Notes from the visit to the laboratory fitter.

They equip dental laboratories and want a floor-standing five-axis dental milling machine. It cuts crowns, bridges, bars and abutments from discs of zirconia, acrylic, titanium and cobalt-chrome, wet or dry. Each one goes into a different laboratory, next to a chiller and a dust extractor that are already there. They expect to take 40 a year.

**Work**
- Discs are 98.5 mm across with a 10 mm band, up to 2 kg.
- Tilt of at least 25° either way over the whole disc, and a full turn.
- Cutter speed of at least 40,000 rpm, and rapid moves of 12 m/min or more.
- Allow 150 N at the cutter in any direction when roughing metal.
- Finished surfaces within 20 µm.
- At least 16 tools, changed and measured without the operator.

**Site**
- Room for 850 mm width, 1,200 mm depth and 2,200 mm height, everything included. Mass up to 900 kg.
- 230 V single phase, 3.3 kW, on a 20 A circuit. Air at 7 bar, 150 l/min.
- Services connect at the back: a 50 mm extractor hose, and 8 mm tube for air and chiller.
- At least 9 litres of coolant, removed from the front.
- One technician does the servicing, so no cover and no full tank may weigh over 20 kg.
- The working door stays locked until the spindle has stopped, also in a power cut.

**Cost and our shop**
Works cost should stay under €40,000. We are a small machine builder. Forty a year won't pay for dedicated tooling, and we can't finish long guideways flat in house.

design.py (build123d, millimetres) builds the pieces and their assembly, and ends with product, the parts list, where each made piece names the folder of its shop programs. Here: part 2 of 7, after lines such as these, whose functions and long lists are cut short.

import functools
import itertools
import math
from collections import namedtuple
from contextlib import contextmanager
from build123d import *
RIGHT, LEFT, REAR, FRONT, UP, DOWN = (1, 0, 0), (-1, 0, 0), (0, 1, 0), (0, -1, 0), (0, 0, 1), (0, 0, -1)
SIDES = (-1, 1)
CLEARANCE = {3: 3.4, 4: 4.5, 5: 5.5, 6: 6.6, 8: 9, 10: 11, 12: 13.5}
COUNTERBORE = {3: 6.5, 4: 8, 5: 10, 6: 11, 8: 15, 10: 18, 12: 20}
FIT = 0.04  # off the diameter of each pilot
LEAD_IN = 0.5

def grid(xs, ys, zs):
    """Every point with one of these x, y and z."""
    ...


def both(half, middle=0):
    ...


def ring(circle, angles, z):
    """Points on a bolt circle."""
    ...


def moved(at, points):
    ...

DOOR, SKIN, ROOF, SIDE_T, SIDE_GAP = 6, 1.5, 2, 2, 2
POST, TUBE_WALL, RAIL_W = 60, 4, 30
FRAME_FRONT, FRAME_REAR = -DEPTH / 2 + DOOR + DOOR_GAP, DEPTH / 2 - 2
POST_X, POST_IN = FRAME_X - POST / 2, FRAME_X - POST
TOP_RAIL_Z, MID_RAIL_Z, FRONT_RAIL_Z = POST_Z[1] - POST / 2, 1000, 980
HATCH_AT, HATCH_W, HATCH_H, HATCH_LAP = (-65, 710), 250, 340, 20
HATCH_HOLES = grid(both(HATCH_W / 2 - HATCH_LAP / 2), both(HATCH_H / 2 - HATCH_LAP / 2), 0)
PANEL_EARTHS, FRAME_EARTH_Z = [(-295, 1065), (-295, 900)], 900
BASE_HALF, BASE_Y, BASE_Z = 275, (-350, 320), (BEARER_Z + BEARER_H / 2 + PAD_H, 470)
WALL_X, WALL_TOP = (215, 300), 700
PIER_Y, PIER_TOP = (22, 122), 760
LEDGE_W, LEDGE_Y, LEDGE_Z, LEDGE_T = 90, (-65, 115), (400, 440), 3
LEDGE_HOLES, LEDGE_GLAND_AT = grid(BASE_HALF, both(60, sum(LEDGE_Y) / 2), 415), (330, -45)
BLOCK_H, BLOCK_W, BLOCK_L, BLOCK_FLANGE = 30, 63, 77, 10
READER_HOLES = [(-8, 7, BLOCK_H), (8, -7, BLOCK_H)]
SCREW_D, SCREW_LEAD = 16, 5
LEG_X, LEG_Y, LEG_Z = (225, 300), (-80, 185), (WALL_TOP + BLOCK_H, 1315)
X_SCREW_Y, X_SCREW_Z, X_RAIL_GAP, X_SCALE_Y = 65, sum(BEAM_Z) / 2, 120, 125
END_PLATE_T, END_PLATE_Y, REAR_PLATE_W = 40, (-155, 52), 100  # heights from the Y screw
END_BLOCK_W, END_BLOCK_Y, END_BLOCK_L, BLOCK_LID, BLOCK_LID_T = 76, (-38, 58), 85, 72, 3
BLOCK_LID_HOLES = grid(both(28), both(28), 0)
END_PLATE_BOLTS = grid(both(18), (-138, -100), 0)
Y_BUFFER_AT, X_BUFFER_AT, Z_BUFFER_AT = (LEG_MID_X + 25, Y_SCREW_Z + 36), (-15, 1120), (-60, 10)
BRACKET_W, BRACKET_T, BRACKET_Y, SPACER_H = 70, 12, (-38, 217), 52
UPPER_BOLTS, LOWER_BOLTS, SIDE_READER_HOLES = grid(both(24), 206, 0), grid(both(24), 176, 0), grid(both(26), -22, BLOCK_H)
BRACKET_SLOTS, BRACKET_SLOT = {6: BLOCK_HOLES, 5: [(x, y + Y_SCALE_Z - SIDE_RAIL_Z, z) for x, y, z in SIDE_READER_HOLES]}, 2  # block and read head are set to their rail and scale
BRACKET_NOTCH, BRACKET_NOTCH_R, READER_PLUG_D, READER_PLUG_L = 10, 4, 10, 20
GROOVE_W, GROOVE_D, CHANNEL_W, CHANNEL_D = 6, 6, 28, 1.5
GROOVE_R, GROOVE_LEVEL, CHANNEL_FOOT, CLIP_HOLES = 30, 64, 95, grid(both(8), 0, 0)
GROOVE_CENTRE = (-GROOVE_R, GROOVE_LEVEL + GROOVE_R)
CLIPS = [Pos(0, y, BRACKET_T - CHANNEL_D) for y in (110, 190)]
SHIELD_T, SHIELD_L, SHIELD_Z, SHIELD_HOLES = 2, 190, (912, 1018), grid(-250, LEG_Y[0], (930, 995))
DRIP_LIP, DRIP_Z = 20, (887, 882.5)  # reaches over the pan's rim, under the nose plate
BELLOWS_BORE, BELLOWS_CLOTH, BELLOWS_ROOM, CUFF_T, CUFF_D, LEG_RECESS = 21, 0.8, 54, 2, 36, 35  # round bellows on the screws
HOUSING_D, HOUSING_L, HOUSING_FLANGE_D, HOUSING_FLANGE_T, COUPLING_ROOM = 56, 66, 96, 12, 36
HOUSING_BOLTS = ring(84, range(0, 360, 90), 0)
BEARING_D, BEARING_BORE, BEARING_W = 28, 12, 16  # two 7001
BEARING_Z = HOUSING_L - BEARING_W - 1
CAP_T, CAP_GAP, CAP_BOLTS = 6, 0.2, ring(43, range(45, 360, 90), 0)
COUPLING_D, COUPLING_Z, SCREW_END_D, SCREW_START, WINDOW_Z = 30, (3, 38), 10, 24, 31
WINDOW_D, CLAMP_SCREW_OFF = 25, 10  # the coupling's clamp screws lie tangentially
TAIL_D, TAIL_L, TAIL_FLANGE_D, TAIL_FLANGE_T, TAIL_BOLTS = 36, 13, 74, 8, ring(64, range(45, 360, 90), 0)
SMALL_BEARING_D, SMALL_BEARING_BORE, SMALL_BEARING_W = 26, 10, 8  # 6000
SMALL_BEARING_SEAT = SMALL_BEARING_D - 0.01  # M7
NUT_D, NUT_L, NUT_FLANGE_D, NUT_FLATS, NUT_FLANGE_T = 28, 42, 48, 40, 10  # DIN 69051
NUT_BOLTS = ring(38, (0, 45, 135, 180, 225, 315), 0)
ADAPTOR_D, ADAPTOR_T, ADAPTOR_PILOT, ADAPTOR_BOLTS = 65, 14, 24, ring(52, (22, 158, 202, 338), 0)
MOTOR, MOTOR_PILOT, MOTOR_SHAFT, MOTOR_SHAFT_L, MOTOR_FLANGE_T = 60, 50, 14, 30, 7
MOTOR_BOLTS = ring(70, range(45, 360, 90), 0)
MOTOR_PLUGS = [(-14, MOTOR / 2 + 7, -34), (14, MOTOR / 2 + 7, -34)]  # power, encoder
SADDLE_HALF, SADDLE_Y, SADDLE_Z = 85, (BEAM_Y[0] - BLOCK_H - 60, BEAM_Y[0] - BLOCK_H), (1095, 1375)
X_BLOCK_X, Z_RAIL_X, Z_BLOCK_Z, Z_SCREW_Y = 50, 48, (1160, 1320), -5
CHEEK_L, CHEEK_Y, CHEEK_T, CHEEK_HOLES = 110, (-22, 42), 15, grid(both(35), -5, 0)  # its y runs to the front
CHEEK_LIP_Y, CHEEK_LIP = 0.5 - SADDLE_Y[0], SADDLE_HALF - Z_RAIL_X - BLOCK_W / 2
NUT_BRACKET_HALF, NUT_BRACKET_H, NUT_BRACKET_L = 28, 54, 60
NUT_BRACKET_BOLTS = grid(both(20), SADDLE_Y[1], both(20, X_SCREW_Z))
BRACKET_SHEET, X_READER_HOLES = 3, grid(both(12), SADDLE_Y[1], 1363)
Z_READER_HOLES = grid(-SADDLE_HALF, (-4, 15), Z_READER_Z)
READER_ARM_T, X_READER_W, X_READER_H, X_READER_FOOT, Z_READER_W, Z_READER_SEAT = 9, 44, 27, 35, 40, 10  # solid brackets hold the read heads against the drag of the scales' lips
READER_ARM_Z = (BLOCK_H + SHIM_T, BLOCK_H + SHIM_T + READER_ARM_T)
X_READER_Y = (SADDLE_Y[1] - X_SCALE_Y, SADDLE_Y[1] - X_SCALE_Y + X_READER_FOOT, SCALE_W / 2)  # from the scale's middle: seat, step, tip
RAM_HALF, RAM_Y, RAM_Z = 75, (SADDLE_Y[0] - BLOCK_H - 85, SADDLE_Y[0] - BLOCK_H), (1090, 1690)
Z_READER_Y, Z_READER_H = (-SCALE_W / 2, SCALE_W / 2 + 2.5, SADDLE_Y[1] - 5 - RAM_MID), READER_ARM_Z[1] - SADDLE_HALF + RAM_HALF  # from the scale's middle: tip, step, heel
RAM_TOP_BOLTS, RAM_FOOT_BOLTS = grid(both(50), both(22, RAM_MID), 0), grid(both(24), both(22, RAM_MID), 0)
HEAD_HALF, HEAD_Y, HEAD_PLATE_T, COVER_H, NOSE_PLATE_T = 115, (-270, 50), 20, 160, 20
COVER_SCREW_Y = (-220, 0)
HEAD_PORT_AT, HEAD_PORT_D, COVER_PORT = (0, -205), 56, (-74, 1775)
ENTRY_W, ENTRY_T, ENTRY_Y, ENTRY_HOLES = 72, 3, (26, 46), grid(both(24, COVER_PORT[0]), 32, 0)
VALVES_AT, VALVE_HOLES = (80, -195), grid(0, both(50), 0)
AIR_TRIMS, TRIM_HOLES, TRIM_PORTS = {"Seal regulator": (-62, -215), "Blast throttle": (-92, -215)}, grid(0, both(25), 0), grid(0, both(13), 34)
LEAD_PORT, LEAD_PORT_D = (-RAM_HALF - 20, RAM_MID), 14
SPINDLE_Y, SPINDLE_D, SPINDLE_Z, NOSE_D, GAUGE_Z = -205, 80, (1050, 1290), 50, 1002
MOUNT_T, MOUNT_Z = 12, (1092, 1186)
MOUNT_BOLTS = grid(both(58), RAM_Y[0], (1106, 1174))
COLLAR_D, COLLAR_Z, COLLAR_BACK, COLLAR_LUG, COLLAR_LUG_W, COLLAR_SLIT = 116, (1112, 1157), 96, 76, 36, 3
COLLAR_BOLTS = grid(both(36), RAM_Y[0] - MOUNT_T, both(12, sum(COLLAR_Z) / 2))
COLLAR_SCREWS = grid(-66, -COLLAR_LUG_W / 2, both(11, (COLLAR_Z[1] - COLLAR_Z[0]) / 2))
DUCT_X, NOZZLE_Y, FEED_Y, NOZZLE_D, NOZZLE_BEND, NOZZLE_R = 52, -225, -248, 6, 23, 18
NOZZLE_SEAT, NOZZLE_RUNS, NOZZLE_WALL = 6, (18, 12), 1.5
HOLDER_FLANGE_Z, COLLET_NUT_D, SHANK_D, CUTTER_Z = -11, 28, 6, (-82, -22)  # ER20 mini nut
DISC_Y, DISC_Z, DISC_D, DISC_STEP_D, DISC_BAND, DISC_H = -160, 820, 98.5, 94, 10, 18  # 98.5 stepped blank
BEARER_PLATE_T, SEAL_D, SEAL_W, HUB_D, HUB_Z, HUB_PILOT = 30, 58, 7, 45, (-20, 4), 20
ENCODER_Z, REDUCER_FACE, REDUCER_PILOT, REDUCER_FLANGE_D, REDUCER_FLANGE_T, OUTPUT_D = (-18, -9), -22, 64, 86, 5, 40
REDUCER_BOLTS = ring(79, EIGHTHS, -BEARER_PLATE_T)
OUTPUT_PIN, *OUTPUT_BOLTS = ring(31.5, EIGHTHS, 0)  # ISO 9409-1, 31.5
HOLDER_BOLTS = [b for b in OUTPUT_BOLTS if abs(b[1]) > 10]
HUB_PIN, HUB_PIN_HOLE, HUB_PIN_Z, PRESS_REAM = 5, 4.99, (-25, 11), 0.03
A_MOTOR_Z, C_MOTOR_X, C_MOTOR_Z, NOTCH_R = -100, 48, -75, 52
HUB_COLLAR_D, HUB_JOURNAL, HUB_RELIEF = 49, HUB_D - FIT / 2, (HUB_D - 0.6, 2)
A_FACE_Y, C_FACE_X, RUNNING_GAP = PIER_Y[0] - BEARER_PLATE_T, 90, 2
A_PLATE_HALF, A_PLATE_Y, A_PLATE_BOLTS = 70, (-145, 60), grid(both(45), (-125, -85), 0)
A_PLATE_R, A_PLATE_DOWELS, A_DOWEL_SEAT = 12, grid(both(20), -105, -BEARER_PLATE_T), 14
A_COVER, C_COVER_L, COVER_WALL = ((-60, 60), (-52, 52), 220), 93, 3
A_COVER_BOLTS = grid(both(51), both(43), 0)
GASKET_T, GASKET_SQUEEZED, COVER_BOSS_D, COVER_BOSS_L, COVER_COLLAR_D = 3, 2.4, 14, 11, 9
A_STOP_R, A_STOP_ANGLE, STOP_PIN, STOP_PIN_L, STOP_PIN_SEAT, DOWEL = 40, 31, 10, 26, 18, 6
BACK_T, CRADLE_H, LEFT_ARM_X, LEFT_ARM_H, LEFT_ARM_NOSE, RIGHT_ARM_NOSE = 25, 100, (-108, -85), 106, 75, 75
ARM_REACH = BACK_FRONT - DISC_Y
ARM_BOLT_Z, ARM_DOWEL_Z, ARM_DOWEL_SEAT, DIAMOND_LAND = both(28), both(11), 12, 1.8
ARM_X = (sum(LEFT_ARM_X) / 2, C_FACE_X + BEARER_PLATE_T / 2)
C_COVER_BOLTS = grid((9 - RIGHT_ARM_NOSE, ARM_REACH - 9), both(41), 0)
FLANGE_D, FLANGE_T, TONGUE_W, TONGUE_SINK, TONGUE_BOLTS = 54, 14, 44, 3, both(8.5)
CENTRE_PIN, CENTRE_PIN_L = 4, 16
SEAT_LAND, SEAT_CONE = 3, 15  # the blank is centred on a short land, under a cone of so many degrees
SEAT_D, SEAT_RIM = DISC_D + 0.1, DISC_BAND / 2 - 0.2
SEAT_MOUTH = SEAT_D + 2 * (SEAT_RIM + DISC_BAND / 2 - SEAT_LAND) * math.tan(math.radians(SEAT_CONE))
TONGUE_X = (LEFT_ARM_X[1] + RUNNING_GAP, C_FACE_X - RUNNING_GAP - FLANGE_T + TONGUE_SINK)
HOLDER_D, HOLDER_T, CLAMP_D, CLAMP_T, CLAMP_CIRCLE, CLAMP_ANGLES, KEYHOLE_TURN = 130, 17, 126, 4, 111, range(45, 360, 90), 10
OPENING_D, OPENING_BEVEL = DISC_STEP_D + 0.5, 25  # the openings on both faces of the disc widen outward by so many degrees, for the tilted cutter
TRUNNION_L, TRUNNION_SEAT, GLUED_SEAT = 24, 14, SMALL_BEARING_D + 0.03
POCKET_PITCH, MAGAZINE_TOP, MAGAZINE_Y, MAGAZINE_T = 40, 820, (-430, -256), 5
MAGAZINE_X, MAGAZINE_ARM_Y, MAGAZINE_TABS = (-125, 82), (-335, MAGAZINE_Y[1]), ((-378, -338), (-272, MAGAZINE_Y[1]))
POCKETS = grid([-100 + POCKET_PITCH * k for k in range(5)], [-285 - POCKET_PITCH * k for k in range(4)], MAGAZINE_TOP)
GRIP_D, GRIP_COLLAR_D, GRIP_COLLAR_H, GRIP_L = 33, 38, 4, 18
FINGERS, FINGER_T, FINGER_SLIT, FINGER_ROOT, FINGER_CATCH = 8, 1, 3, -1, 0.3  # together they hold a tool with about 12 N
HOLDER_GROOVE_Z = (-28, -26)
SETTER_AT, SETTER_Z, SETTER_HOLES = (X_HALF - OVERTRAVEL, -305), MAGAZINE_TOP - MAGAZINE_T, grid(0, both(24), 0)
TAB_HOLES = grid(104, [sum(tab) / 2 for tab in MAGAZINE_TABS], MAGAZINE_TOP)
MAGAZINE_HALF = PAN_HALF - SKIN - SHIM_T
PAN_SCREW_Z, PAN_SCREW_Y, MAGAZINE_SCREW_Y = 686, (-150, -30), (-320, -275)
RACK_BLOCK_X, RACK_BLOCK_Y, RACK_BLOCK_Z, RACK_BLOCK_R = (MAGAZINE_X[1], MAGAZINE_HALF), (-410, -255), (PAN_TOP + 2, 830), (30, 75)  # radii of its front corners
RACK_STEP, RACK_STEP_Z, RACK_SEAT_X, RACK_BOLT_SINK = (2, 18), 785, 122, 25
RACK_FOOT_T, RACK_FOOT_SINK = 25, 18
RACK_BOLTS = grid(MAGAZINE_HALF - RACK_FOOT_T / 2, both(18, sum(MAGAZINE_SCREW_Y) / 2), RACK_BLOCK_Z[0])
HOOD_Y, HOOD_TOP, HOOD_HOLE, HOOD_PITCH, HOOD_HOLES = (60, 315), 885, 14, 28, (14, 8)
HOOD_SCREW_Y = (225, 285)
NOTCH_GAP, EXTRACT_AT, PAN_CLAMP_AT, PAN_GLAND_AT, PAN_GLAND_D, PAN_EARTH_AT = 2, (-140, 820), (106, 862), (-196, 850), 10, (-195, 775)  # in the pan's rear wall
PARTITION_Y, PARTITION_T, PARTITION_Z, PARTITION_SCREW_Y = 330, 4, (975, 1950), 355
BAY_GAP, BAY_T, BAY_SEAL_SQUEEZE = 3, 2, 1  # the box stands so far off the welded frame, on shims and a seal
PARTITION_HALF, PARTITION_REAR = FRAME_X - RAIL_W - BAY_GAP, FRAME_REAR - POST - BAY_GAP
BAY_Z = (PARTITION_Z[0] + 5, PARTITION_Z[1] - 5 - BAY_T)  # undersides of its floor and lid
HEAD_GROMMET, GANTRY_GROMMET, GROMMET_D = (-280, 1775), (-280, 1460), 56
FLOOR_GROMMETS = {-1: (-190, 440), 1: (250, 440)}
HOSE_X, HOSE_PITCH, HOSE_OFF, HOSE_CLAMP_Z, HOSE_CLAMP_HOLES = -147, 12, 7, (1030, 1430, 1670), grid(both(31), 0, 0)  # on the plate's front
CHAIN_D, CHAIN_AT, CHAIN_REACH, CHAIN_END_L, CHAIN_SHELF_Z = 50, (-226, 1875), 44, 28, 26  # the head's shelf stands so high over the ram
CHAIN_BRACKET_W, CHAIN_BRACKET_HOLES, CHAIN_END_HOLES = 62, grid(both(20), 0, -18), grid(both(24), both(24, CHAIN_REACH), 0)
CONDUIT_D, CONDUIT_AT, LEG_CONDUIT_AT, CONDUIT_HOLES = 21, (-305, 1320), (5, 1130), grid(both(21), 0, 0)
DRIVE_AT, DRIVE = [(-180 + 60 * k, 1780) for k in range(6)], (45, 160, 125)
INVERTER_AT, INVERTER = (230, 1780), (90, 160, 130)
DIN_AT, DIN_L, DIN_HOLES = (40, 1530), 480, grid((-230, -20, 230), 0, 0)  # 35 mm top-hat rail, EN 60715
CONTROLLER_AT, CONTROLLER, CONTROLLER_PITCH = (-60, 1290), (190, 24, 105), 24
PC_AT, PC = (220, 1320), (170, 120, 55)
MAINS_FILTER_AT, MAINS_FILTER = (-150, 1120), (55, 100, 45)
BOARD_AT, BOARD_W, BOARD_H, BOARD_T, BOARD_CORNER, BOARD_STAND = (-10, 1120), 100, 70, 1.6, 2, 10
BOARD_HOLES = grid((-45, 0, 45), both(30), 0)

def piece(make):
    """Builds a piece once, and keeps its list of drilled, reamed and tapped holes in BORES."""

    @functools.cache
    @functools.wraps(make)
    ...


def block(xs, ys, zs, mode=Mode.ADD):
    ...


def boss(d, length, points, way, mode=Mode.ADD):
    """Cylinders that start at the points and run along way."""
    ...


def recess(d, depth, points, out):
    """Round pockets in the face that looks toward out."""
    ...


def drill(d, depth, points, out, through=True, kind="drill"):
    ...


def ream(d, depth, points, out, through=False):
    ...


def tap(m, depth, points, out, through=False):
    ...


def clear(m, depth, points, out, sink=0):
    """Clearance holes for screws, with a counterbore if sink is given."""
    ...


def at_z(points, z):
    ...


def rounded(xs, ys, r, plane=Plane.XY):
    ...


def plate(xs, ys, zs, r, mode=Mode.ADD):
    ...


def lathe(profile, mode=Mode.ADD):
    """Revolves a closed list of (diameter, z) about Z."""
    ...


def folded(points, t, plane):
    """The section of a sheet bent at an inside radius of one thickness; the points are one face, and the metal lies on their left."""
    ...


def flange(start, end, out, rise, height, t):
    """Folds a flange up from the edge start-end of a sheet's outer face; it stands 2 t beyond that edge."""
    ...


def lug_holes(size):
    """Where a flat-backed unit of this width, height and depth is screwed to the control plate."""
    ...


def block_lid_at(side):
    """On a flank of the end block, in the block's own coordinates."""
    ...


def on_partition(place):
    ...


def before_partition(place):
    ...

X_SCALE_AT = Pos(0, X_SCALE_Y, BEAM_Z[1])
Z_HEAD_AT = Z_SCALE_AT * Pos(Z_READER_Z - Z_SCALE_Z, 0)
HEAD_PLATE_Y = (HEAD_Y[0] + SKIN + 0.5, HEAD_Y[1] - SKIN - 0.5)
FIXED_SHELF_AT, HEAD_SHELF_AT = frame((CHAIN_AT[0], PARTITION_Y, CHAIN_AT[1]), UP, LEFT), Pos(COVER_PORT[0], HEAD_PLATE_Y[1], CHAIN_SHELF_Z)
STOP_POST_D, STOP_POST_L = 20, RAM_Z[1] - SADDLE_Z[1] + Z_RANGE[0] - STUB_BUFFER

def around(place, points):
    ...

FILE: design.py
@piece
def make_hatch():
    """Opens onto the fine filter, the pump and the air regulator"""
    with BuildPart() as p:
        plate(both(HATCH_W / 2), both(HATCH_H / 2), (0, SKIN), 6)
        clear(4, SKIN, at_z(HATCH_HOLES, SKIN), UP)
    return p.part


CONTROLLER_STACK = (CONTROLLER[0], 3 * CONTROLLER_PITCH, CONTROLLER[2])
PLATE_UNITS = [*((at, DRIVE) for at in DRIVE_AT), (INVERTER_AT, INVERTER), (CONTROLLER_AT, CONTROLLER_STACK), (PC_AT, PC), (MAINS_FILTER_AT, MAINS_FILTER)]
EARTH_AT, FRAME_EARTH = (-260, 1050), (-POST_X, FRAME_REAR - POST, FRAME_EARTH_Z)


@piece
def make_partition():
    """Front and sides of the control box."""
    back = PARTITION_Y + PARTITION_T
    with BuildPart() as p:
        path = [(-PARTITION_HALF, PARTITION_REAR), (-PARTITION_HALF, PARTITION_Y), (PARTITION_HALF, PARTITION_Y), (PARTITION_HALF, PARTITION_REAR)]
        extrude(folded(path, PARTITION_T, Plane.XY.offset(PARTITION_Z[0])), PARTITION_Z[1] - PARTITION_Z[0], dir=UP)
        for s in SIDES:
            clear(4, PARTITION_T, grid(s * PARTITION_HALF, PARTITION_SCREW_Y, (MID_RAIL_Z, TOP_RAIL_Z)), (s, 0, 0))
        recess(GROMMET_D, PARTITION_T, [(x, back, z) for x, z in (HEAD_GROMMET, GANTRY_GROMMET)], REAR)
        units = [h for at, size in PLATE_UNITS for h in moved(on_partition(at), lug_holes(size))]
        tap(4, PARTITION_T, units + moved(on_partition(DIN_AT), DIN_HOLES), REAR, True)
        clamps = [h for z in HOSE_CLAMP_Z for h in moved(before_partition((HOSE_X, z)), HOSE_CLAMP_HOLES)] + moved(before_partition(CONDUIT_AT), CONDUIT_HOLES)
        tap(4, PARTITION_T, clamps + moved(FIXED_SHELF_AT, CHAIN_BRACKET_HOLES), FRONT, True)
        tap(3, PARTITION_T, moved(on_partition(BOARD_AT), BOARD_HOLES), REAR, True)
        clear(5, PARTITION_T, [(EARTH_AT[0], back, EARTH_AT[1])], REAR)
    return p.part


def bay_outline(gap, z):
    """The plan of the control box's inside, so far off the rear posts and rails."""
    x, front = PARTITION_HALF - PARTITION_T, PARTITION_Y + PARTITION_T
    half = [(x, front), (x, FRAME_REAR - POST - gap), (POST_IN - gap, FRAME_REAR - POST - gap), (POST_IN - gap, FRAME_REAR - RAIL_W - gap)]
    with BuildSketch(mode=Mode.PRIVATE) as s:
        Polygon(*half, *((-u, v) for u, v in half[::-1]), align=None)
        fillet([v for v in s.vertices() if abs(v.Y - front) < 0.01], PARTITION_T)
        fillet([v for v in s.vertices() if abs(abs(v.X) - half[2][0]) < 0.01 and abs(v.Y - half[2][1]) < 0.01], 2 * TUBE_WALL + gap)
    return Plane.XY.offset(z) * s.sketch


@piece
def make_bay_floor():
    with BuildPart() as p:
        extrude(bay_outline(BAY_GAP, 0), BAY_T, dir=UP)
        recess(GROMMET_D, BAY_T, [(*at, BAY_T) for at in FLOOR_GROMMETS.values()], UP)
    return p.part


@piece
def make_bay_lid():
    with BuildPart() as p:
        extrude(bay_outline(BAY_GAP, 0), BAY_T, dir=UP)
    return p.part


@piece
def make_bay_seal():
    """Runs round the box's open back; drawn unsqueezed."""
    with BuildPart() as p:
        for z in BAY_Z:
            extrude(bay_outline(-BAY_SEAL_SQUEEZE, z - 3), BAY_T + 6, dir=UP)
            extrude(bay_outline(BAY_GAP, z - 3), BAY_T + 6, dir=UP, mode=Mode.SUBTRACT)
        for s in SIDES:
            block((s * (PARTITION_HALF - PARTITION_T - 2), s * (PARTITION_HALF + 2)), (PARTITION_REAR, FRAME_REAR - POST + BAY_SEAL_SQUEEZE), PARTITION_Z)
    return p.part


@piece
def make_chain_bracket():
    """A shelf, with its top at z = 0 and its back at y = 0, from which one end of the energy chain hangs."""
    with BuildPart() as p:
        extrude(folded([(CHAIN_REACH + CHAIN_BRACKET_W / 2, 0), (0, 0), (0, -CHAIN_SHELF_Z)], BRACKET_SHEET, Plane.YZ), CHAIN_BRACKET_W / 2, both=True)
        recess(CHAIN_D + 0.5, BRACKET_SHEET, [(0, CHAIN_REACH, 0)], UP)
        tap(4, BRACKET_SHEET, CHAIN_END_HOLES, UP, True)
        clear(4, BRACKET_SHEET, CHAIN_BRACKET_HOLES, FRONT)
    return p.part


@piece
def make_output_board():
    with BuildPart() as p:
        plate(both(BOARD_W / 2), both(BOARD_H / 2), (0, BOARD_T), BOARD_CORNER)
        recess(3.2, BOARD_T, at_z(BOARD_HOLES, BOARD_T), UP)
    return p.part


# ---- Screw drives
HOUSING_OUTSIDE = [(HOUSING_FLANGE_D - 1, -HOUSING_FLANGE_T), (HOUSING_FLANGE_D, LEAD_IN - HOUSING_FLANGE_T), (HOUSING_FLANGE_D, 0),
                   (HOUSING_D - FIT, 0), (HOUSING_D - FIT, HOUSING_L - 1), (HOUSING_D - 2, HOUSING_L)]
HOUSING_INSIDE = [(BEARING_D + 1, HOUSING_L), (BEARING_D, HOUSING_L - LEAD_IN), (BEARING_D, BEARING_Z), (24, BEARING_Z), (24, BEARING_Z - 5),
                  (COUPLING_ROOM, BEARING_Z - 5), (COUPLING_ROOM, 4 - HOUSING_FLANGE_T), (MOTOR_PILOT, 4 - HOUSING_FLANGE_T),
                  (MOTOR_PILOT, LEAD_IN - HOUSING_FLANGE_T), (MOTOR_PILOT + 1, -HOUSING_FLANGE_T)]


@piece
def make_drive_housing():
    with BuildPart() as p:
        lathe(HOUSING_OUTSIDE + HOUSING_INSIDE)
        clear(6, HOUSING_FLANGE_T, at_z(HOUSING_BOLTS, -HOUSING_FLANGE_T), DOWN)
        tap(4, HOUSING_FLANGE_T, at_z(MOTOR_BOLTS, -HOUSING_FLANGE_T), DOWN, True)
        tap(3, 8, at_z(CAP_BOLTS, HOUSING_L), UP)
        drill(WINDOW_D, HOUSING_D / 2 - 12, [(-HOUSING_D / 2, 0, WINDOW_Z)], LEFT)  # for the key of the coupling's clamp screw
    return p.part


CAP_OUTSIDE = [(BEARING_D - 1, -1 - CAP_GAP), (BEARING_D - 0.2, -0.6), (BEARING_D - 0.2, 0), (HOUSING_D - 2, 0), (HOUSING_D - 2, CAP_T - LEAD_IN), (HOUSING_D - 3, CAP_T)]
CAP_INSIDE = [(SCREW_D + 1, CAP_T), (SCREW_D + 1, 1), (23, 1), (23, -1 - CAP_GAP)]


@piece
def make_bearing_cap():
    """Its spigot clamps the outer rings; its flange stays clear of the housing."""
    with BuildPart() as p:
        lathe(CAP_OUTSIDE + CAP_INSIDE)
        clear(3, CAP_T, at_z(CAP_BOLTS, CAP_T), UP)
    return p.part


TAIL_OUTSIDE = [(TAIL_FLANGE_D - 1, -TAIL_FLANGE_T), (TAIL_FLANGE_D, LEAD_IN - TAIL_FLANGE_T), (TAIL_FLANGE_D, 0), (TAIL_D - FIT, 0), (TAIL_D - FIT, TAIL_L - 1), (TAIL_D - 2, TAIL_L)]
TAIL_INSIDE = [(SMALL_BEARING_D + 1, TAIL_L), (SMALL_BEARING_SEAT, TAIL_L - LEAD_IN), (SMALL_BEARING_SEAT, TAIL_L - SMALL_BEARING_W), (22, TAIL_L - SMALL_BEARING_W), (22, -TAIL_FLANGE_T)]


@piece
def make_tail_housing():
    with BuildPart() as p:
        lathe(TAIL_OUTSIDE + TAIL_INSIDE)
        clear(5, TAIL_FLANGE_T, at_z(TAIL_BOLTS, -TAIL_FLANGE_T), DOWN)
    return p.part


ADAPTOR_OUTSIDE = [(ADAPTOR_PILOT - 1, -3), (ADAPTOR_PILOT - FIT, LEAD_IN - 3), (ADAPTOR_PILOT - FIT, 0), (ADAPTOR_D, 0), (ADAPTOR_D, ADAPTOR_T - LEAD_IN), (ADAPTOR_D - 1, ADAPTOR_T)]
ADAPTOR_INSIDE = [(SCREW_D + 2, ADAPTOR_T), (SCREW_D + 2, -3)]


@piece
def make_nut_adaptor():
    with BuildPart() as p:
        lathe(ADAPTOR_OUTSIDE + ADAPTOR_INSIDE)
        clear(5, ADAPTOR_T, at_z(ADAPTOR_BOLTS, ADAPTOR_T), UP, 6)
        tap(5, ADAPTOR_T, at_z(NUT_BOLTS, ADAPTOR_T), UP, True)
    return p.part


@piece
def make_rear_end_plate():
    """Drawn about the screw, from the outer face (z = 0) to the wall."""
    with BuildPart() as p:
        plate(both(REAR_PLATE_W / 2), END_PLATE_Y, (0, END_PLATE_T), 6)
        drill(HOUSING_D, END_PLATE_T, [(0, 0, 0)], DOWN, kind="bore")
        clear(8, END_PLATE_T, END_PLATE_BOLTS, DOWN, 8.5)
        tap(6, 16, HOUSING_BOLTS, DOWN)
        drill(12, REAR_PLATE_W / 2 - 22, [(-REAR_PLATE_W / 2, CLAMP_SCREW_OFF, WINDOW_Z)], LEFT)  # in line with the coupling's clamp screw
    return p.part


@piece
def make_end_block():
    """Carries a Y screw's front bearing; the bellows folds into its pocket, and its lug lies on the wall's end."""
    half = END_BLOCK_W / 2
    with BuildPart() as p:
        plate(both(half), (END_PLATE_Y[0], END_BLOCK_Y[1]), (0, END_BLOCK_L), 3)
        block(both(half), (END_PLATE_Y[0], END_BLOCK_Y[0]), (END_PLATE_T, END_BLOCK_L), Mode.SUBTRACT)
        drill(TAIL_D, TAIL_L, [(0, 0, 0)], DOWN, kind="bore")
        recess(BELLOWS_ROOM, END_BLOCK_L - TAIL_L, [(0, 0, END_BLOCK_L)], UP)
        clear(8, END_PLATE_T, END_PLATE_BOLTS, DOWN, 8.5)
        tap(5, 14, TAIL_BOLTS, DOWN)
        for s in SIDES:
            drill(WINDOW_D, 15, [(s * half, 0, END_BLOCK_L / 2)], (s, 0, 0))  # to reach the bellows' cuff
            tap(4, 8, moved(block_lid_at(s), BLOCK_LID_HOLES), (s, 0, 0))
    return p.part


@piece
def make_block_lid():
    with BuildPart() as p:
        plate(both(BLOCK_LID / 2), both(BLOCK_LID / 2), (0, BLOCK_LID_T), 4)
        clear(4, BLOCK_LID_T, at_z(BLOCK_LID_HOLES, BLOCK_LID_T), UP)
    return p.part


@piece
def make_ledge():
    """The loop of the right read head's lead rolls on it."""
    with BuildPart() as p:
        path = [(BASE_HALF + LEDGE_W, LEDGE_Z[1]), (BASE_HALF, LEDGE_Z[1]), (BASE_HALF, LEDGE_Z[0])]
        extrude(folded(path, LEDGE_T, Plane.XZ.offset(-LEDGE_Y[0])), LEDGE_Y[1] - LEDGE_Y[0], dir=REAR)
        fillet(p.edges().filter_by(Axis.Z).group_by(Axis.X)[-1], 4)
        clear(6, LEDGE_T, LEDGE_HOLES, LEFT)
        recess(PAN_GLAND_D + 0.3, LEDGE_T, [(*LEDGE_GLAND_AT, LEDGE_Z[1])], UP)
    return p.part


def bracket_notch(zs):
    plate(both(CHANNEL_W / 2), both(BRACKET_NOTCH, BRACKET_Y[1]), zs, BRACKET_NOTCH_R, Mode.SUBTRACT)


@piece
def make_side_bracket():
    top = BRACKET_T
    with BuildPart() as p:
        plate(both(BRACKET_W / 2), BRACKET_Y, (0, top), 2)
        plate(both(CHANNEL_W / 2), (CHANNEL_FOOT, BRACKET_Y[1] + 10), (top - CHANNEL_D, top), 6, Mode.SUBTRACT)
        with BuildSketch(Plane.XY.offset(top)):  # groove for the read head's lead
            with Locations(GROOVE_CENTRE):
                SlotArc(CenterArc((0, 0), GROOVE_R, -90, 90, mode=Mode.PRIVATE), GROOVE_W)
            with Locations((0, GROOVE_CENTRE[1])):
                Rectangle(GROOVE_W, BRACKET_Y[1], align=(Align.CENTER, Align.MIN))
            with Locations((-GROOVE_R, GROOVE_LEVEL)):
                Rectangle(BRACKET_W, GROOVE_W, align=(Align.MAX, Align.CENTER))
        extrude(amount=-GROOVE_D, mode=Mode.SUBTRACT)
        for clip in CLIPS:
            tap(3, clip.position.Z, moved(clip, CLIP_HOLES), UP, True)
        clear(8, top, at_z(UPPER_BOLTS, top), UP, 8.5)
        clear(5, top, at_z(LOWER_BOLTS, top), UP, 5.5)
        for m, points in BRACKET_SLOTS.items():
            for width, depth in ((CLEARANCE[m], top), (COUNTERBORE[m], m + 0.5)):
                with BuildSketch(Plane.XY.offset(top)):
                    with Locations([q[:2] for q in points]):
                        SlotCenterToCenter(BRACKET_SLOT, width, rotation=90)
                extrude(amount=-depth, mode=Mode.SUBTRACT)
        bracket_notch((0, top))
    return p.part


@piece
def make_bracket_spacer():
    with BuildPart() as p:
        block(both(BRACKET_W / 2 - 1), (BRACKET_Y[1] - SPACER_H, BRACKET_Y[1]), (-BLOCK_H, 0))
        clear(8, BLOCK_H, UPPER_BOLTS, UP)
        clear(5, BLOCK_H, LOWER_BOLTS, UP)
        bracket_notch((-BLOCK_H, 0))
    return p.part


@piece
def make_nut_bracket():
    """Drawn about the screw: the nut's flange lies on z = 0, the saddle at -y."""
    back = SADDLE_Y[1] - X_SCREW_Y
    with BuildPart() as p:
        plate(both(NUT_BRACKET_H / 2), (back, back + NUT_BRACKET_L), (-2 * NUT_BRACKET_HALF, 0), 2)
        drill(NUT_D, 2 * NUT_BRACKET_HALF, [(0, 0, 0)], UP, kind="bore")
        tap(5, 12, NUT_BOLTS, UP)
        tap(6, 13.5, [(z - X_SCREW_Z, back, x - NUT_BRACKET_HALF) for x, _, z in NUT_BRACKET_BOLTS], FRONT)
    return p.part


@piece
def make_saddle_cheek():
    """Lies on the saddle's flank at z = 0; its lip backs a Z block against side load, and its face meets the X buffer."""
    with BuildPart() as p:
        plate(both(CHEEK_L / 2), CHEEK_Y, (-CHEEK_LIP, CHEEK_T), 3)
        block(both(CHEEK_L / 2), (CHEEK_Y[0], CHEEK_LIP_Y), (-CHEEK_LIP, 0), Mode.SUBTRACT)
        clear(6, CHEEK_T, at_z(CHEEK_HOLES, CHEEK_T), UP, 6.5)
    return p.part


@piece
def make_x_reader_bracket():
    """Drawn about its read head; its foot is screwed to the saddle's back."""
    (seat, step, tip), (under, over) = X_READER_Y, READER_ARM_Z
    with BuildPart() as p:
        plate(both(X_READER_W / 2), (seat, tip), (under, under + X_READER_H), 3)
        block(both(X_READER_W / 2), (step, tip), (over, under + X_READER_H), Mode.SUBTRACT)
        clear(5, X_READER_FOOT, moved(X_SCALE_AT.inverse(), X_READER_HOLES), FRONT)
        clear(3, READER_ARM_T, at_z(READER_HOLES, under), DOWN)
    return p.part


@piece
def make_z_reader_bracket():
    """Drawn about its read head; its heel is screwed to the saddle's flank, between the cheeks."""
    (tip, step, heel), (under, over) = Z_READER_Y, READER_ARM_Z
    with BuildPart() as p:
        plate(both(Z_READER_W / 2), (tip, heel), (over - Z_READER_H, over), 3)
        block(both(Z_READER_W / 2), (tip, step), (over - Z_READER_H, under), Mode.SUBTRACT)
        clear(5, Z_READER_H, at_z(moved(Z_HEAD_AT.inverse(), Z_READER_HOLES), over), UP, Z_READER_H - Z_READER_SEAT)
        clear(3, READER_ARM_T, at_z(READER_HOLES, over), UP)
    return p.part


@piece
def make_splash_shield():
    x = -LEG_X[0] - 1
    with BuildPart() as p:
        path = [(x, LEG_Y[0] - SHIELD_L), (x, LEG_Y[0]), (x - 36, LEG_Y[0])]
        extrude(folded(path, SHIELD_T, Plane.XY.offset(SHIELD_Z[0])), SHIELD_Z[1] - SHIELD_Z[0], dir=UP)
        lip = [(x - SHIELD_T, SHIELD_Z[0] + 5), (x - SHIELD_T, DRIP_Z[0]), (x - SHIELD_T + DRIP_LIP, DRIP_Z[1])]
        extrude(folded(lip, SHIELD_T, Plane.XZ.offset(SHIELD_L - LEG_Y[0])), SHIELD_L - 4 * SHIELD_T, dir=REAR)
        clear(5, SHIELD_T, SHIELD_HOLES, REAR)
    return p.part

# ---- Head
@piece
def make_head_plate():
    top = HEAD_PLATE_T
    with BuildPart() as p:
        plate(both(HEAD_HALF - SKIN), HEAD_PLATE_Y, (0, top), 4)
        drill(HOUSING_D, top, [(0, Z_SCREW_Y, top)], UP, kind="bore")
        recess(HEAD_PORT_D, top, [(*HEAD_PORT_AT, top)], UP)
        drill(LEAD_PORT_D, top, [(*LEAD_PORT, top)], UP)  # leads of the Z switches and read heads
        clear(8, top, at_z(RAM_TOP_BOLTS, top), UP)
        tap(6, top, around((0, Z_SCREW_Y), at_z(HOUSING_BOLTS, top)), UP, True)
        clear(6, top, [(*Z_BUFFER_AT, top)], UP)
        trims = [h for place in AIR_TRIMS.values() for h in around(place, TRIM_HOLES)]
        tap(4, 10, at_z(around(VALVES_AT, VALVE_HOLES) + ENTRY_HOLES + trims, top), UP)
        tap(4, 9, moved(HEAD_SHELF_AT, CHAIN_BRACKET_HOLES), REAR)
        for s in SIDES:
            tap(4, 10, grid(s * (HEAD_HALF - SKIN), COVER_SCREW_Y, top / 2), (s, 0, 0))
    return p.part


STOP_POST_OUTSIDE = [(STOP_POST_D - 1, 0), (STOP_POST_D, -LEAD_IN), (STOP_POST_D, LEAD_IN - STOP_POST_L), (STOP_POST_D - 1, -STOP_POST_L)]


@piece
def make_stop_post():
    """Hangs under the head plate, and lands on the saddle's buffer at the foot of the Z travel."""
    with BuildPart() as p:
        lathe([(0, 0), *STOP_POST_OUTSIDE, (0, -STOP_POST_L)])
        tap(6, 14, [(0, 0, 0)], UP)
    return p.part


@piece
def make_head_cover():
    x, (y0, y1), top = HEAD_HALF - 2 * SKIN, (HEAD_Y[0] + 2 * SKIN, HEAD_Y[1] - 2 * SKIN), COVER_H
    with BuildPart() as p:
        block(both(x), (y0, y1), (top - SKIN, top))
        for s in SIDES:
            flange((s * x, y0, top), (s * x, y1, top), (s, 0, 0), DOWN, top, SKIN)
            flange((-x, (y0, y1)[s > 0], top), (x, (y0, y1)[s > 0], top), (0, s, 0), DOWN, top, SKIN)
            block((s * (HEAD_HALF - SKIN), s * HEAD_HALF), (y0 - SKIN, y1 + SKIN), (0, top - 4 * SKIN))  # closes the corners
            clear(4, SKIN, grid(s * HEAD_HALF, COVER_SCREW_Y, HEAD_PLATE_T / 2), (s, 0, 0))
        slot = both(GROMMET_D / 2 + 4, COVER_PORT[0]), (-GROMMET_D, COVER_PORT[1] - RAM_Z[1] + GROMMET_D / 2 + 4)
        extrude(rounded(*slot, GROMMET_D / 2, Plane.XZ.offset(-HEAD_Y[1])), SKIN, dir=FRONT, mode=Mode.SUBTRACT)  # it lifts off past the cables
    return p.part


@piece
def make_entry_bracket():
    """Holds the cable entry on the head plate"""
    z = COVER_PORT[1] - RAM_Z[1]
    with BuildPart() as p:
        path = [(ENTRY_Y[0], HEAD_PLATE_T), (ENTRY_Y[1], HEAD_PLATE_T), (ENTRY_Y[1], z + ENTRY_W / 2)]
        extrude(folded(path, ENTRY_T, Plane.YZ.offset(COVER_PORT[0])), ENTRY_W / 2, both=True)
        recess(GROMMET_D, ENTRY_T, [(COVER_PORT[0], ENTRY_Y[1], z)], REAR)
        clear(4, ENTRY_T, at_z(ENTRY_HOLES, HEAD_PLATE_T), DOWN)
    return p.part


@piece
def make_nose_plate():
    """Carries the nozzles: coolant runs through its left duct, air through the right."""
    mid = -NOSE_PLATE_T / 2
    with BuildPart() as p:
        plate(both(HEAD_HALF), HEAD_Y, (-NOSE_PLATE_T, 0), 6)
        recess(SPINDLE_D + 2, NOSE_PLATE_T, [(0, SPINDLE_Y, 0)], UP)
        clear(8, NOSE_PLATE_T, at_z(RAM_FOOT_BOLTS, -NOSE_PLATE_T), DOWN, 8.5)
        tap(6, NOSE_PLATE_T, [(*Z_BUFFER_AT, 0)], UP, True)
        drill(5, NOZZLE_Y - HEAD_Y[0] + 10, grid(both(DUCT_X), HEAD_Y[0], mid), FRONT, False)
        tap(8, 9, grid(both(DUCT_X), HEAD_Y[0], mid), FRONT)
        drill(4, -mid, grid(both(DUCT_X), FEED_Y, 0), UP, False)
        tap(5, 5.5, grid(both(DUCT_X), FEED_Y, 0), UP)
        drill(4, -mid, grid(both(DUCT_X), NOZZLE_Y, -NOSE_PLATE_T), DOWN, False)
        ream(NOZZLE_D + 0.03, NOZZLE_SEAT, grid(both(DUCT_X), NOZZLE_Y, -NOSE_PLATE_T), DOWN)
        with Locations(grid(both(DUCT_X), NOZZLE_Y, NOZZLE_SEAT - NOSE_PLATE_T)):  # the drill's point
            Cone(NOZZLE_D / 2, 0, 0.3 * NOZZLE_D, align=(Align.CENTER, Align.CENTER, Align.MIN), mode=Mode.SUBTRACT)
    return p.part


@piece
def make_nozzle():
    """Starts in its seat at z = 0, runs down and bends toward +x."""
    with BuildPart() as p:
        with BuildLine(Plane.XZ) as path:
            Line((0, 0), (0, -NOZZLE_RUNS[0]))
            bend = CenterArc((NOZZLE_R, -NOZZLE_RUNS[0]), NOZZLE_R, 180, NOZZLE_BEND)
            PolarLine(bend @ 1, NOZZLE_RUNS[1], direction=bend % 1)
        with BuildSketch():
            Circle(NOZZLE_D / 2)
            Circle(NOZZLE_D / 2 - NOZZLE_WALL, mode=Mode.SUBTRACT)
        sweep(path=path.line)
    return p.part


@piece
def make_spindle_mount():
    """Drawn lying flat, with its back on the ram at z = 0."""
    with BuildPart() as p:
        plate(both(RAM_HALF), MOUNT_Z, (0, MOUNT_T), 4)
        clear(6, MOUNT_T, [(x, z, MOUNT_T) for x, _, z in MOUNT_BOLTS], UP, 6.5)
        clear(6, MOUNT_T, [(x, z, 0) for x, _, z in COLLAR_BOLTS], DOWN, 6.5)
    return p.part


@piece
def make_spindle_collar():
    back, height = RAM_Y[0] - MOUNT_T - SPINDLE_Y, COLLAR_Z[1] - COLLAR_Z[0]
    with BuildPart() as p:
        with BuildSketch() as s:
            Circle(COLLAR_D / 2)
            Rectangle(COLLAR_BACK, back, align=(Align.CENTER, Align.MIN))
            Rectangle(COLLAR_LUG, COLLAR_LUG_W, align=(Align.MAX, Align.CENTER))
            with Locations((0, back)):
                Rectangle(COLLAR_D, COLLAR_D, align=(Align.CENTER, Align.MIN), mode=Mode.SUBTRACT)
            roots = [v for v in s.vertices() if abs(math.hypot(v.X, v.Y) - COLLAR_D / 2) < 0.01 and 1 < abs(v.Y) < back - 1]
            fillet(roots, 7)
        extrude(amount=height)
        drill(SPINDLE_D, height, [(0, 0, height)], UP, kind="bore")
        block((-COLLAR_LUG, -SPINDLE_D / 2 + 1), both(COLLAR_SLIT / 2), (0, height), Mode.SUBTRACT)
        tap(6, 17, [(x, back, z - COLLAR_Z[0]) for x, _, z in COLLAR_BOLTS], REAR)
        clear(6, COLLAR_LUG_W / 2, COLLAR_SCREWS, FRONT, 1.5)
        tap(6, COLLAR_LUG_W / 2 - COLLAR_SLIT / 2, [(x, -y, z) for x, y, z in COLLAR_SCREWS], REAR, True)
    return p.part


# ---- Rotary axes: each is drawn about its axis, with the wet face at z = 0
def rotary_seats():
    """Seats of the lip seal, the encoder and the reducer, and the way out for the encoder's lead."""
    t = BEARER_PLATE_T
    drill(SEAL_D, SEAL_W, [(0, 0, 0)], UP, False, "bore")
    drill(REDUCER_PILOT, t + ENCODER_Z[1], [(0, 0, -t)], DOWN, False, "bore")
    recess(HUB_D + 5, t, [(0, 0, 0)], UP)
    plate((REDUCER_PILOT / 2 - 8, NOTCH_R), both(4), (-t, ENCODER_Z[1] - 2), 3.5, Mode.SUBTRACT)
    tap(4, 13, REDUCER_BOLTS, DOWN)


@piece
def make_a_plate():
    with BuildPart() as p:
        plate(both(A_PLATE_HALF), A_PLATE_Y, (-BEARER_PLATE_T, 0), A_PLATE_R)
        rotary_seats()
        ream(DOWEL - PRESS_REAM, A_DOWEL_SEAT + 1, A_PLATE_DOWELS, DOWN)
        clear(8, BEARER_PLATE_T, A_PLATE_BOLTS, UP, 8.5)
        clear(4, BEARER_PLATE_T, A_COVER_BOLTS, UP, 6)
        with BuildSketch():  # the cradle's stop pin runs in this slot
            SlotArc(CenterArc((0, 0), A_STOP_R, -90 - A_STOP_ANGLE, 2 * A_STOP_ANGLE, mode=Mode.PRIVATE), STOP_PIN + 2)
        extrude(amount=-7, mode=Mode.SUBTRACT)
    return p.part


def arm_end(z):
    """Bolts and dowels in an arm's rear end."""
    tap(8, 21, grid(ARM_REACH, ARM_BOLT_Z, z), RIGHT)
    ream(DOWEL, ARM_DOWEL_SEAT + 1, grid(ARM_REACH, ARM_DOWEL_Z, z), RIGHT)


@piece
def make_right_arm():
    with BuildPart() as p:
        block((-RIGHT_ARM_NOSE, ARM_REACH), both(CRADLE_H / 2), (-BEARER_PLATE_T, 0))
        fillet(p.edges().filter_by(Axis.Z).group_by(Axis.X)[0], 8)
        rotary_seats()
        clear(4, BEARER_PLATE_T, C_COVER_BOLTS, UP, 6)
        arm_end(-BEARER_PLATE_T / 2)
    return p.part


@piece
def make_left_arm():
    t = LEFT_ARM_X[1] - LEFT_ARM_X[0]
    with BuildPart() as p:
        block((-LEFT_ARM_NOSE, ARM_REACH), both(LEFT_ARM_H / 2), (-t, 0))
        fillet(p.edges().filter_by(Axis.Z), 3)
        drill(GLUED_SEAT, SMALL_BEARING_W, [(0, 0, 0)], UP, False, "bore")
        recess(22, SMALL_BEARING_W + 3, [(0, 0, 0)], UP)
        tap(8, t - SMALL_BEARING_W - 3, [(0, 0, -t)], DOWN, True)  # a screw here jacks the arm off the bearing
        arm_end(-t / 2)
    return p.part


@piece
def make_cradle_back():
    with BuildPart() as p:
        block((LEFT_ARM_X[0], C_FACE_X + BEARER_PLATE_T), both(CRADLE_H / 2), (0, BACK_T))
        fillet(p.edges().filter_by(Axis.Z).group_by(Axis.X)[0], 3)
        drill(HUB_D, HUB_Z[1] - RUNNING_GAP, [(0, 0, 0)], DOWN, False, "bore")
        clear(5, BACK_T, at_z(OUTPUT_BOLTS, BACK_T), UP, 8)
        clear(8, BACK_T, grid(ARM_X, ARM_BOLT_Z, 0), DOWN, 8.5)
        ream(DOWEL - PRESS_REAM, BACK_T, grid(ARM_X, ARM_DOWEL_Z, 0), DOWN, True)
        ream(STOP_PIN - PRESS_REAM, STOP_PIN_SEAT, [(0, -A_STOP_R, 0)], DOWN)
        ream(HUB_PIN, 8, at_z([OUTPUT_PIN], HUB_Z[1] - RUNNING_GAP), DOWN)
    return p.part


C_FACE = ((-RIGHT_ARM_NOSE, ARM_REACH + BACK_T), both(CRADLE_H / 2))  # the arm and the back's end, whose joint has flange sealant
C_COVER = ((C_FACE[0][0] - COVER_WALL - 1, C_FACE[0][1]), both(CRADLE_H / 2 + COVER_WALL + 1), C_COVER_L)


def inset(span):
    return span[0] + COVER_WALL, span[1] - COVER_WALL


def drive_cup(xs, ys, length):
    """Opens toward z = 0."""
    plate(xs, ys, (-length, -GASKET_SQUEEZED), 8)
    fillet(BuildPart._get_context().edges().group_by(Axis.Z)[0], 4)
    plate(inset(xs), inset(ys), (COVER_WALL - length, 0), 8 - COVER_WALL, Mode.SUBTRACT)


def cover_bosses(bolts):
    """Blind bosses for heat-set inserts; their collars stop the gasket's squeeze at a fifth."""
    boss(COVER_BOSS_D, COVER_BOSS_L, at_z(bolts, -GASKET_SQUEEZED), DOWN)
    boss(COVER_COLLAR_D, GASKET_SQUEEZED, bolts, DOWN)
    recess(5, 10, bolts, UP)


def cover_gasket(xs, ys, bolts):
    plate(xs, ys, (-GASKET_T, 0), 8)
    plate(inset(xs), inset(ys), (-GASKET_T, 0), 8 - COVER_WALL, Mode.SUBTRACT)
    boss(COVER_BOSS_D, GASKET_T, bolts, DOWN)
    recess(COVER_COLLAR_D + 0.3, GASKET_T, bolts, UP)


@piece
def make_a_gasket():
    with BuildPart() as p:
        cover_gasket(*A_COVER[:2], A_COVER_BOLTS)
    return p.part


@piece
def make_c_gasket():
    with BuildPart() as p:
        cover_gasket(*C_FACE, C_COVER_BOLTS)
    return p.part


PLUG_Y, OUTLET_W, OUTLET_H = MOTOR_PLUGS[0][1], 44, 10
CLAMP_LEADS = ((MOTOR_PLUGS[0][0], 7), (MOTOR_PLUGS[1][0], 6), (0, 3))  # place and diameter of each lead in an outlet
OUTLETS = {"A": Plane((0, PLUG_Y, -A_COVER[2])), "C": Plane((C_COVER[0][1], -PLUG_Y, C_MOTOR_Z + BEARER_PLATE_T), x_dir=DOWN, z_dir=LEFT)}


@piece
def make_a_cover():
    with BuildPart() as p:
        drive_cup(*A_COVER)
        cover_bosses(A_COVER_BOLTS)
        extrude(rounded(both(OUTLET_W / 2), both(OUTLET_H / 2), 4, OUTLETS["A"]), COVER_WALL, dir=UP, mode=Mode.SUBTRACT)
    return p.part


@piece
def make_c_cover():
    """A ledge inside it lies on the gasket, and its skirt reaches on over the right arm."""
    xs, ys, _ = C_COVER
    rim = -GASKET_SQUEEZED
    with BuildPart() as p:
        drive_cup(*C_COVER)
        plate(xs, ys, (rim - COVER_BOSS_L, BEARER_PLATE_T), 8)
        plate(*map(inset, C_FACE), (rim - COVER_BOSS_L, rim), 8 - COVER_WALL, Mode.SUBTRACT)
        plate(inset(xs), inset(ys), (rim, BEARER_PLATE_T), 8 - COVER_WALL, Mode.SUBTRACT)
        block((xs[1] - 8, xs[1]), ys, (rim, BEARER_PLATE_T), Mode.SUBTRACT)
        cover_bosses(C_COVER_BOLTS)
        extrude(rounded(both(OUTLET_W / 2), both(OUTLET_H / 2), 4, OUTLETS["C"]), COVER_WALL, dir=LEFT, mode=Mode.SUBTRACT)
    return p.part


HUB_OUTSIDE = [(HUB_PILOT - 1, HUB_Z[0] - 3), (HUB_PILOT - FIT, HUB_Z[0] - 3 + LEAD_IN), (HUB_PILOT - FIT, HUB_Z[0]), (HUB_COLLAR_D, HUB_Z[0]), (HUB_COLLAR_D, ENCODER_Z[0]),
               (HUB_RELIEF[0], ENCODER_Z[0]), *((d, ENCODER_Z[0] + HUB_RELIEF[1]) for d in (HUB_RELIEF[0], HUB_JOURNAL)), (HUB_JOURNAL, HUB_Z[1] - 0.8), (HUB_D - 1.5, HUB_Z[1])]


@piece
def make_hub():
    """Hardened and plunge ground under the seal; the encoder's ring lies against its collar."""
    with BuildPart() as p:
        lathe([(0, HUB_Z[0] - 3), *HUB_OUTSIDE, (0, HUB_Z[1])])
        clear(5, HUB_Z[1] - HUB_Z[0], at_z(OUTPUT_BOLTS, HUB_Z[1]), UP)
        ream(HUB_PIN_HOLE, HUB_Z[1] - HUB_Z[0], at_z([OUTPUT_PIN], HUB_Z[1]), UP, True)
    return p.part


FLANGE_OUTSIDE = [(FLANGE_D - 1, 0), (FLANGE_D, LEAD_IN), (FLANGE_D, FLANGE_T - 1), (FLANGE_D - 2, FLANGE_T)]


@piece
def make_holder_flange():
    seat = HUB_Z[1] - RUNNING_GAP
    with BuildPart() as p:
        lathe([(0, 0), *FLANGE_OUTSIDE, (0, FLANGE_T)])
        drill(HUB_D, seat, [(0, 0, 0)], DOWN, False, "bore")
        block(both(FLANGE_D / 2), both(HOLDER_T / 2 + FIT), (FLANGE_T - TONGUE_SINK, FLANGE_T), Mode.SUBTRACT)
        clear(5, FLANGE_T, at_z(HOLDER_BOLTS, FLANGE_T), UP)
        clear(5, FLANGE_T - seat, grid(TONGUE_BOLTS, 0, seat), DOWN, 5.5)
        ream(HUB_PIN, FLANGE_T - TONGUE_SINK - seat, at_z([OUTPUT_PIN], seat), DOWN, True)
        ream(CENTRE_PIN, FLANGE_T - TONGUE_SINK - seat, [(0, 0, seat)], DOWN, True)
    return p.part


def disc_opening(band, face):
    """Cuts the opening from the disc's band, where it is narrowest, out to the face."""
    mouth = OPENING_D + 2 * abs(face - band) * math.tan(math.radians(OPENING_BEVEL))
    lathe([(0, band), (OPENING_D, band), (mouth, face), (0, face)], Mode.SUBTRACT)


@piece
def make_disc_holder():
    """The seat takes a 98.5 stepped blank; its rim stands 0.2 under the band, so that the ring squeezes."""
    half, rim, floor = HOLDER_T / 2, SEAT_RIM, -DISC_BAND / 2
    with BuildPart() as p:
        with BuildSketch() as s:
            Circle(HOLDER_D / 2)
            with Locations((sum(TONGUE_X) / 2, 0)):
                Rectangle(TONGUE_X[1] - TONGUE_X[0], TONGUE_W)
            fillet([v for v in s.vertices() if abs(math.hypot(v.X, v.Y) - HOLDER_D / 2) < 0.01 and abs(abs(v.Y) - TONGUE_W / 2) < 0.01], 7)
        extrude(amount=half, both=True)
        recess(HOLDER_D + 1, half - rim, [(0, 0, half)], UP)
        lathe([(0, floor), (SEAT_D, floor), (SEAT_D, floor + SEAT_LAND), (SEAT_MOUTH, rim), (0, rim)], Mode.SUBTRACT)
        disc_opening(floor, -half)
        tap(4, half + rim, ring(CLAMP_CIRCLE, CLAMP_ANGLES, rim), UP, True)
        tap(5, 11, grid(TONGUE_X[1], TONGUE_BOLTS, 0), RIGHT)
        ream(CENTRE_PIN - PRESS_REAM, CENTRE_PIN_L / 2 + 1, [(TONGUE_X[1], 0, 0)], RIGHT)
        ream(SMALL_BEARING_BORE - PRESS_REAM, TRUNNION_SEAT, [(TONGUE_X[0], 0, 0)], LEFT)
    return p.part


@piece
def make_clamp_ring():
    """Turned back by the keyholes' length, it lifts off over the slackened screws."""
    with BuildPart() as p:
        with BuildSketch():
            Circle(CLAMP_D / 2)
            for a in CLAMP_ANGLES:
                SlotArc(CenterArc((0, 0), CLAMP_CIRCLE / 2, a, KEYHOLE_TURN, mode=Mode.PRIVATE), CLEARANCE[4], mode=Mode.SUBTRACT)
            with PolarLocations(CLAMP_CIRCLE / 2, len(CLAMP_ANGLES), CLAMP_ANGLES[0] + KEYHOLE_TURN):
                Circle(4, mode=Mode.SUBTRACT)
        extrude(amount=CLAMP_T)
        disc_opening(0, CLAMP_T)
    return p.part


# ---- Magazine, pan and tank
@piece
def make_magazine():
    """A low rack: its arm is screwed to the left wall, and its two tabs lie on the rack block, either side of the tool setter."""
    x, deck = -MAGAZINE_HALF, (MAGAZINE_TOP - MAGAZINE_T, MAGAZINE_TOP)
    with BuildPart() as p:
        plate(MAGAZINE_X, MAGAZINE_Y, deck, 6)
        path = [(MAGAZINE_X[0] + 10, MAGAZINE_TOP), (x, MAGAZINE_TOP), (x, PAN_SCREW_Z - 10)]
        extrude(folded(path, MAGAZINE_T, Plane.XZ.offset(-MAGAZINE_ARM_Y[0])), MAGAZINE_ARM_Y[1] - MAGAZINE_ARM_Y[0], dir=REAR)
        for ys in MAGAZINE_TABS:
            plate((MAGAZINE_X[1] - 10, RACK_SEAT_X - 6), ys, deck, 4)
        recess(GRIP_D, MAGAZINE_T, POCKETS, UP)
        drill(5, MAGAZINE_T, TAB_HOLES, UP)
        clear(5, MAGAZINE_T, grid(x, MAGAZINE_SCREW_Y, PAN_SCREW_Z), LEFT)
    return p.part


def rack_block_plan(z, beside=0, before=0):
    """Its outline, with the flanks and the rounded front so far back."""
    (x0, x1), (y0, y1) = (RACK_BLOCK_X[0] + beside, RACK_BLOCK_X[1] - beside), (RACK_BLOCK_Y[0] + before, RACK_BLOCK_Y[1])
    with BuildSketch(mode=Mode.PRIVATE) as s:
        Polygon((x0, y0), (x1, y0), (x1, y1), (x0, y1), align=None)
        fillet(s.vertices().group_by(Axis.Y)[-1], 4)
        for x, r in zip((x0, x1), RACK_BLOCK_R):
            fillet(s.vertices().sort_by_distance((x, y0, 0))[0], r + beside - before)
    return Plane.XY.offset(z) * s.sketch


@piece
def make_rack_block():
    """Carries the magazine's right end and the tool setter."""
    low, top = RACK_BLOCK_Z
    with BuildPart() as p:
        extrude(rack_block_plan(low), RACK_STEP_Z - low, dir=UP)
        extrude(rack_block_plan(RACK_STEP_Z, *RACK_STEP), top - RACK_STEP_Z, dir=UP)
        block((RACK_BLOCK_X[0], RACK_SEAT_X), RACK_BLOCK_Y, (SETTER_Z, top), Mode.SUBTRACT)
        clear(6, top - low - RACK_BOLT_SINK, RACK_BOLTS, DOWN)
        drill(COUNTERBORE[6], RACK_BOLT_SINK, at_z(RACK_BOLTS, top), UP, False, "counterbore")
        drill(8, SETTER_Z - low, [(*SETTER_AT, low)], DOWN)  # the setter's lead
        tap(4, 10, at_z(around(SETTER_AT, SETTER_HOLES) + TAB_HOLES, SETTER_Z), UP)
    return p.part


@piece
def make_rack_foot():
    """Stands inside the pan, and is screwed through it to the right wall."""
    x = MAGAZINE_HALF - RACK_FOOT_T
    with BuildPart() as p:
        extrude(rounded(both(38, sum(MAGAZINE_SCREW_Y) / 2), (PAN_SCREW_Z - 12, RACK_BLOCK_Z[0]), 2, Plane.YZ.offset(x)), RACK_FOOT_T, dir=RIGHT)
        clear(5, RACK_FOOT_T, grid(x, MAGAZINE_SCREW_Y, PAN_SCREW_Z), LEFT, RACK_FOOT_SINK)
        tap(6, 15, RACK_BOLTS, UP)
    return p.part


@piece
def make_hood():
    """Guards the A drive and the hoses behind the cradle, and lets the motor's heat out."""
    x, foot = WALL_X[0], PAN_SCREW_Z - 12
    with BuildPart() as p:
        path = [(x, foot), (x, HOOD_TOP), (-x, HOOD_TOP), (-x, foot)]
        extrude(folded(path, SKIN, Plane.XZ.offset(-HOOD_Y[0])), HOOD_Y[1] - HOOD_Y[0], dir=REAR)
        extrude(rounded((PIER_Y[0], PIER_Y[1] + 3), (BASE_Z[1], PIER_TOP + 3), 6, Plane.YZ), x, both=True, mode=Mode.SUBTRACT)  # clears the pier
        with BuildSketch(Plane.XY.offset(HOOD_TOP)):
            with Locations((0, sum(HOOD_Y) / 2)):
                with GridLocations(HOOD_PITCH, HOOD_PITCH, *HOOD_HOLES):
                    Circle(HOOD_HOLE / 2)
        extrude(amount=-SKIN, mode=Mode.SUBTRACT)
        for s in SIDES:
            clear(5, SKIN, grid(s * x, HOOD_SCREW_Y, PAN_SCREW_Z), (s, 0, 0))
    return p.part


GRIP_NECK, GRIP_NECK_L, GRIP_BEAD, GRIP_BORE, GRIP_TIP = GRIP_D - 0.2, MAGAZINE_T + 0.2, GRIP_D + 0.7, COLLET_NUT_D + 0.4, GRIP_COLLAR_H - GRIP_L
FINGER_D, CATCH_D, CATCH_Z = GRIP_BORE + 2 * FINGER_T, COLLET_NUT_D - 2 * FINGER_CATCH, GRIP_COLLAR_H - HOLDER_FLANGE_Z + sum(HOLDER_GROOVE_Z) / 2
GRIP_OUTSIDE = [(FINGER_D - 0.6, GRIP_TIP), (FINGER_D, GRIP_TIP + 0.3), (FINGER_D, -GRIP_NECK_L - 3.5), (GRIP_BEAD, -GRIP_NECK_L - 0.5), (GRIP_BEAD, -GRIP_NECK_L), (FINGER_D, -GRIP_NECK_L),
                (FINGER_D, FINGER_ROOT), (GRIP_NECK, FINGER_ROOT), (GRIP_NECK, 0), (GRIP_COLLAR_D, 0), (GRIP_COLLAR_D, GRIP_COLLAR_H)]
GRIP_INSIDE = [(GRIP_BORE + 2, GRIP_COLLAR_H), (GRIP_BORE, GRIP_COLLAR_H - 1), (GRIP_BORE, CATCH_Z + 1.4), (CATCH_D, CATCH_Z + 0.3), (CATCH_D, CATCH_Z - 0.3), (GRIP_BORE, CATCH_Z - 1.4), (GRIP_BORE, GRIP_TIP)]


@piece
def make_tool_grip():
    """Its fingers snap under the magazine's deck, and their beads into the groove of the collet nut."""
    with BuildPart() as p:
        lathe(GRIP_OUTSIDE + GRIP_INSIDE)
        with BuildSketch(Plane.XY.offset(GRIP_TIP)):
            with PolarLocations(GRIP_BORE / 2, FINGERS):
                Rectangle(GRIP_COLLAR_D - GRIP_BORE, FINGER_SLIT)
        extrude(amount=FINGER_ROOT - GRIP_TIP, mode=Mode.SUBTRACT)
    return p.part
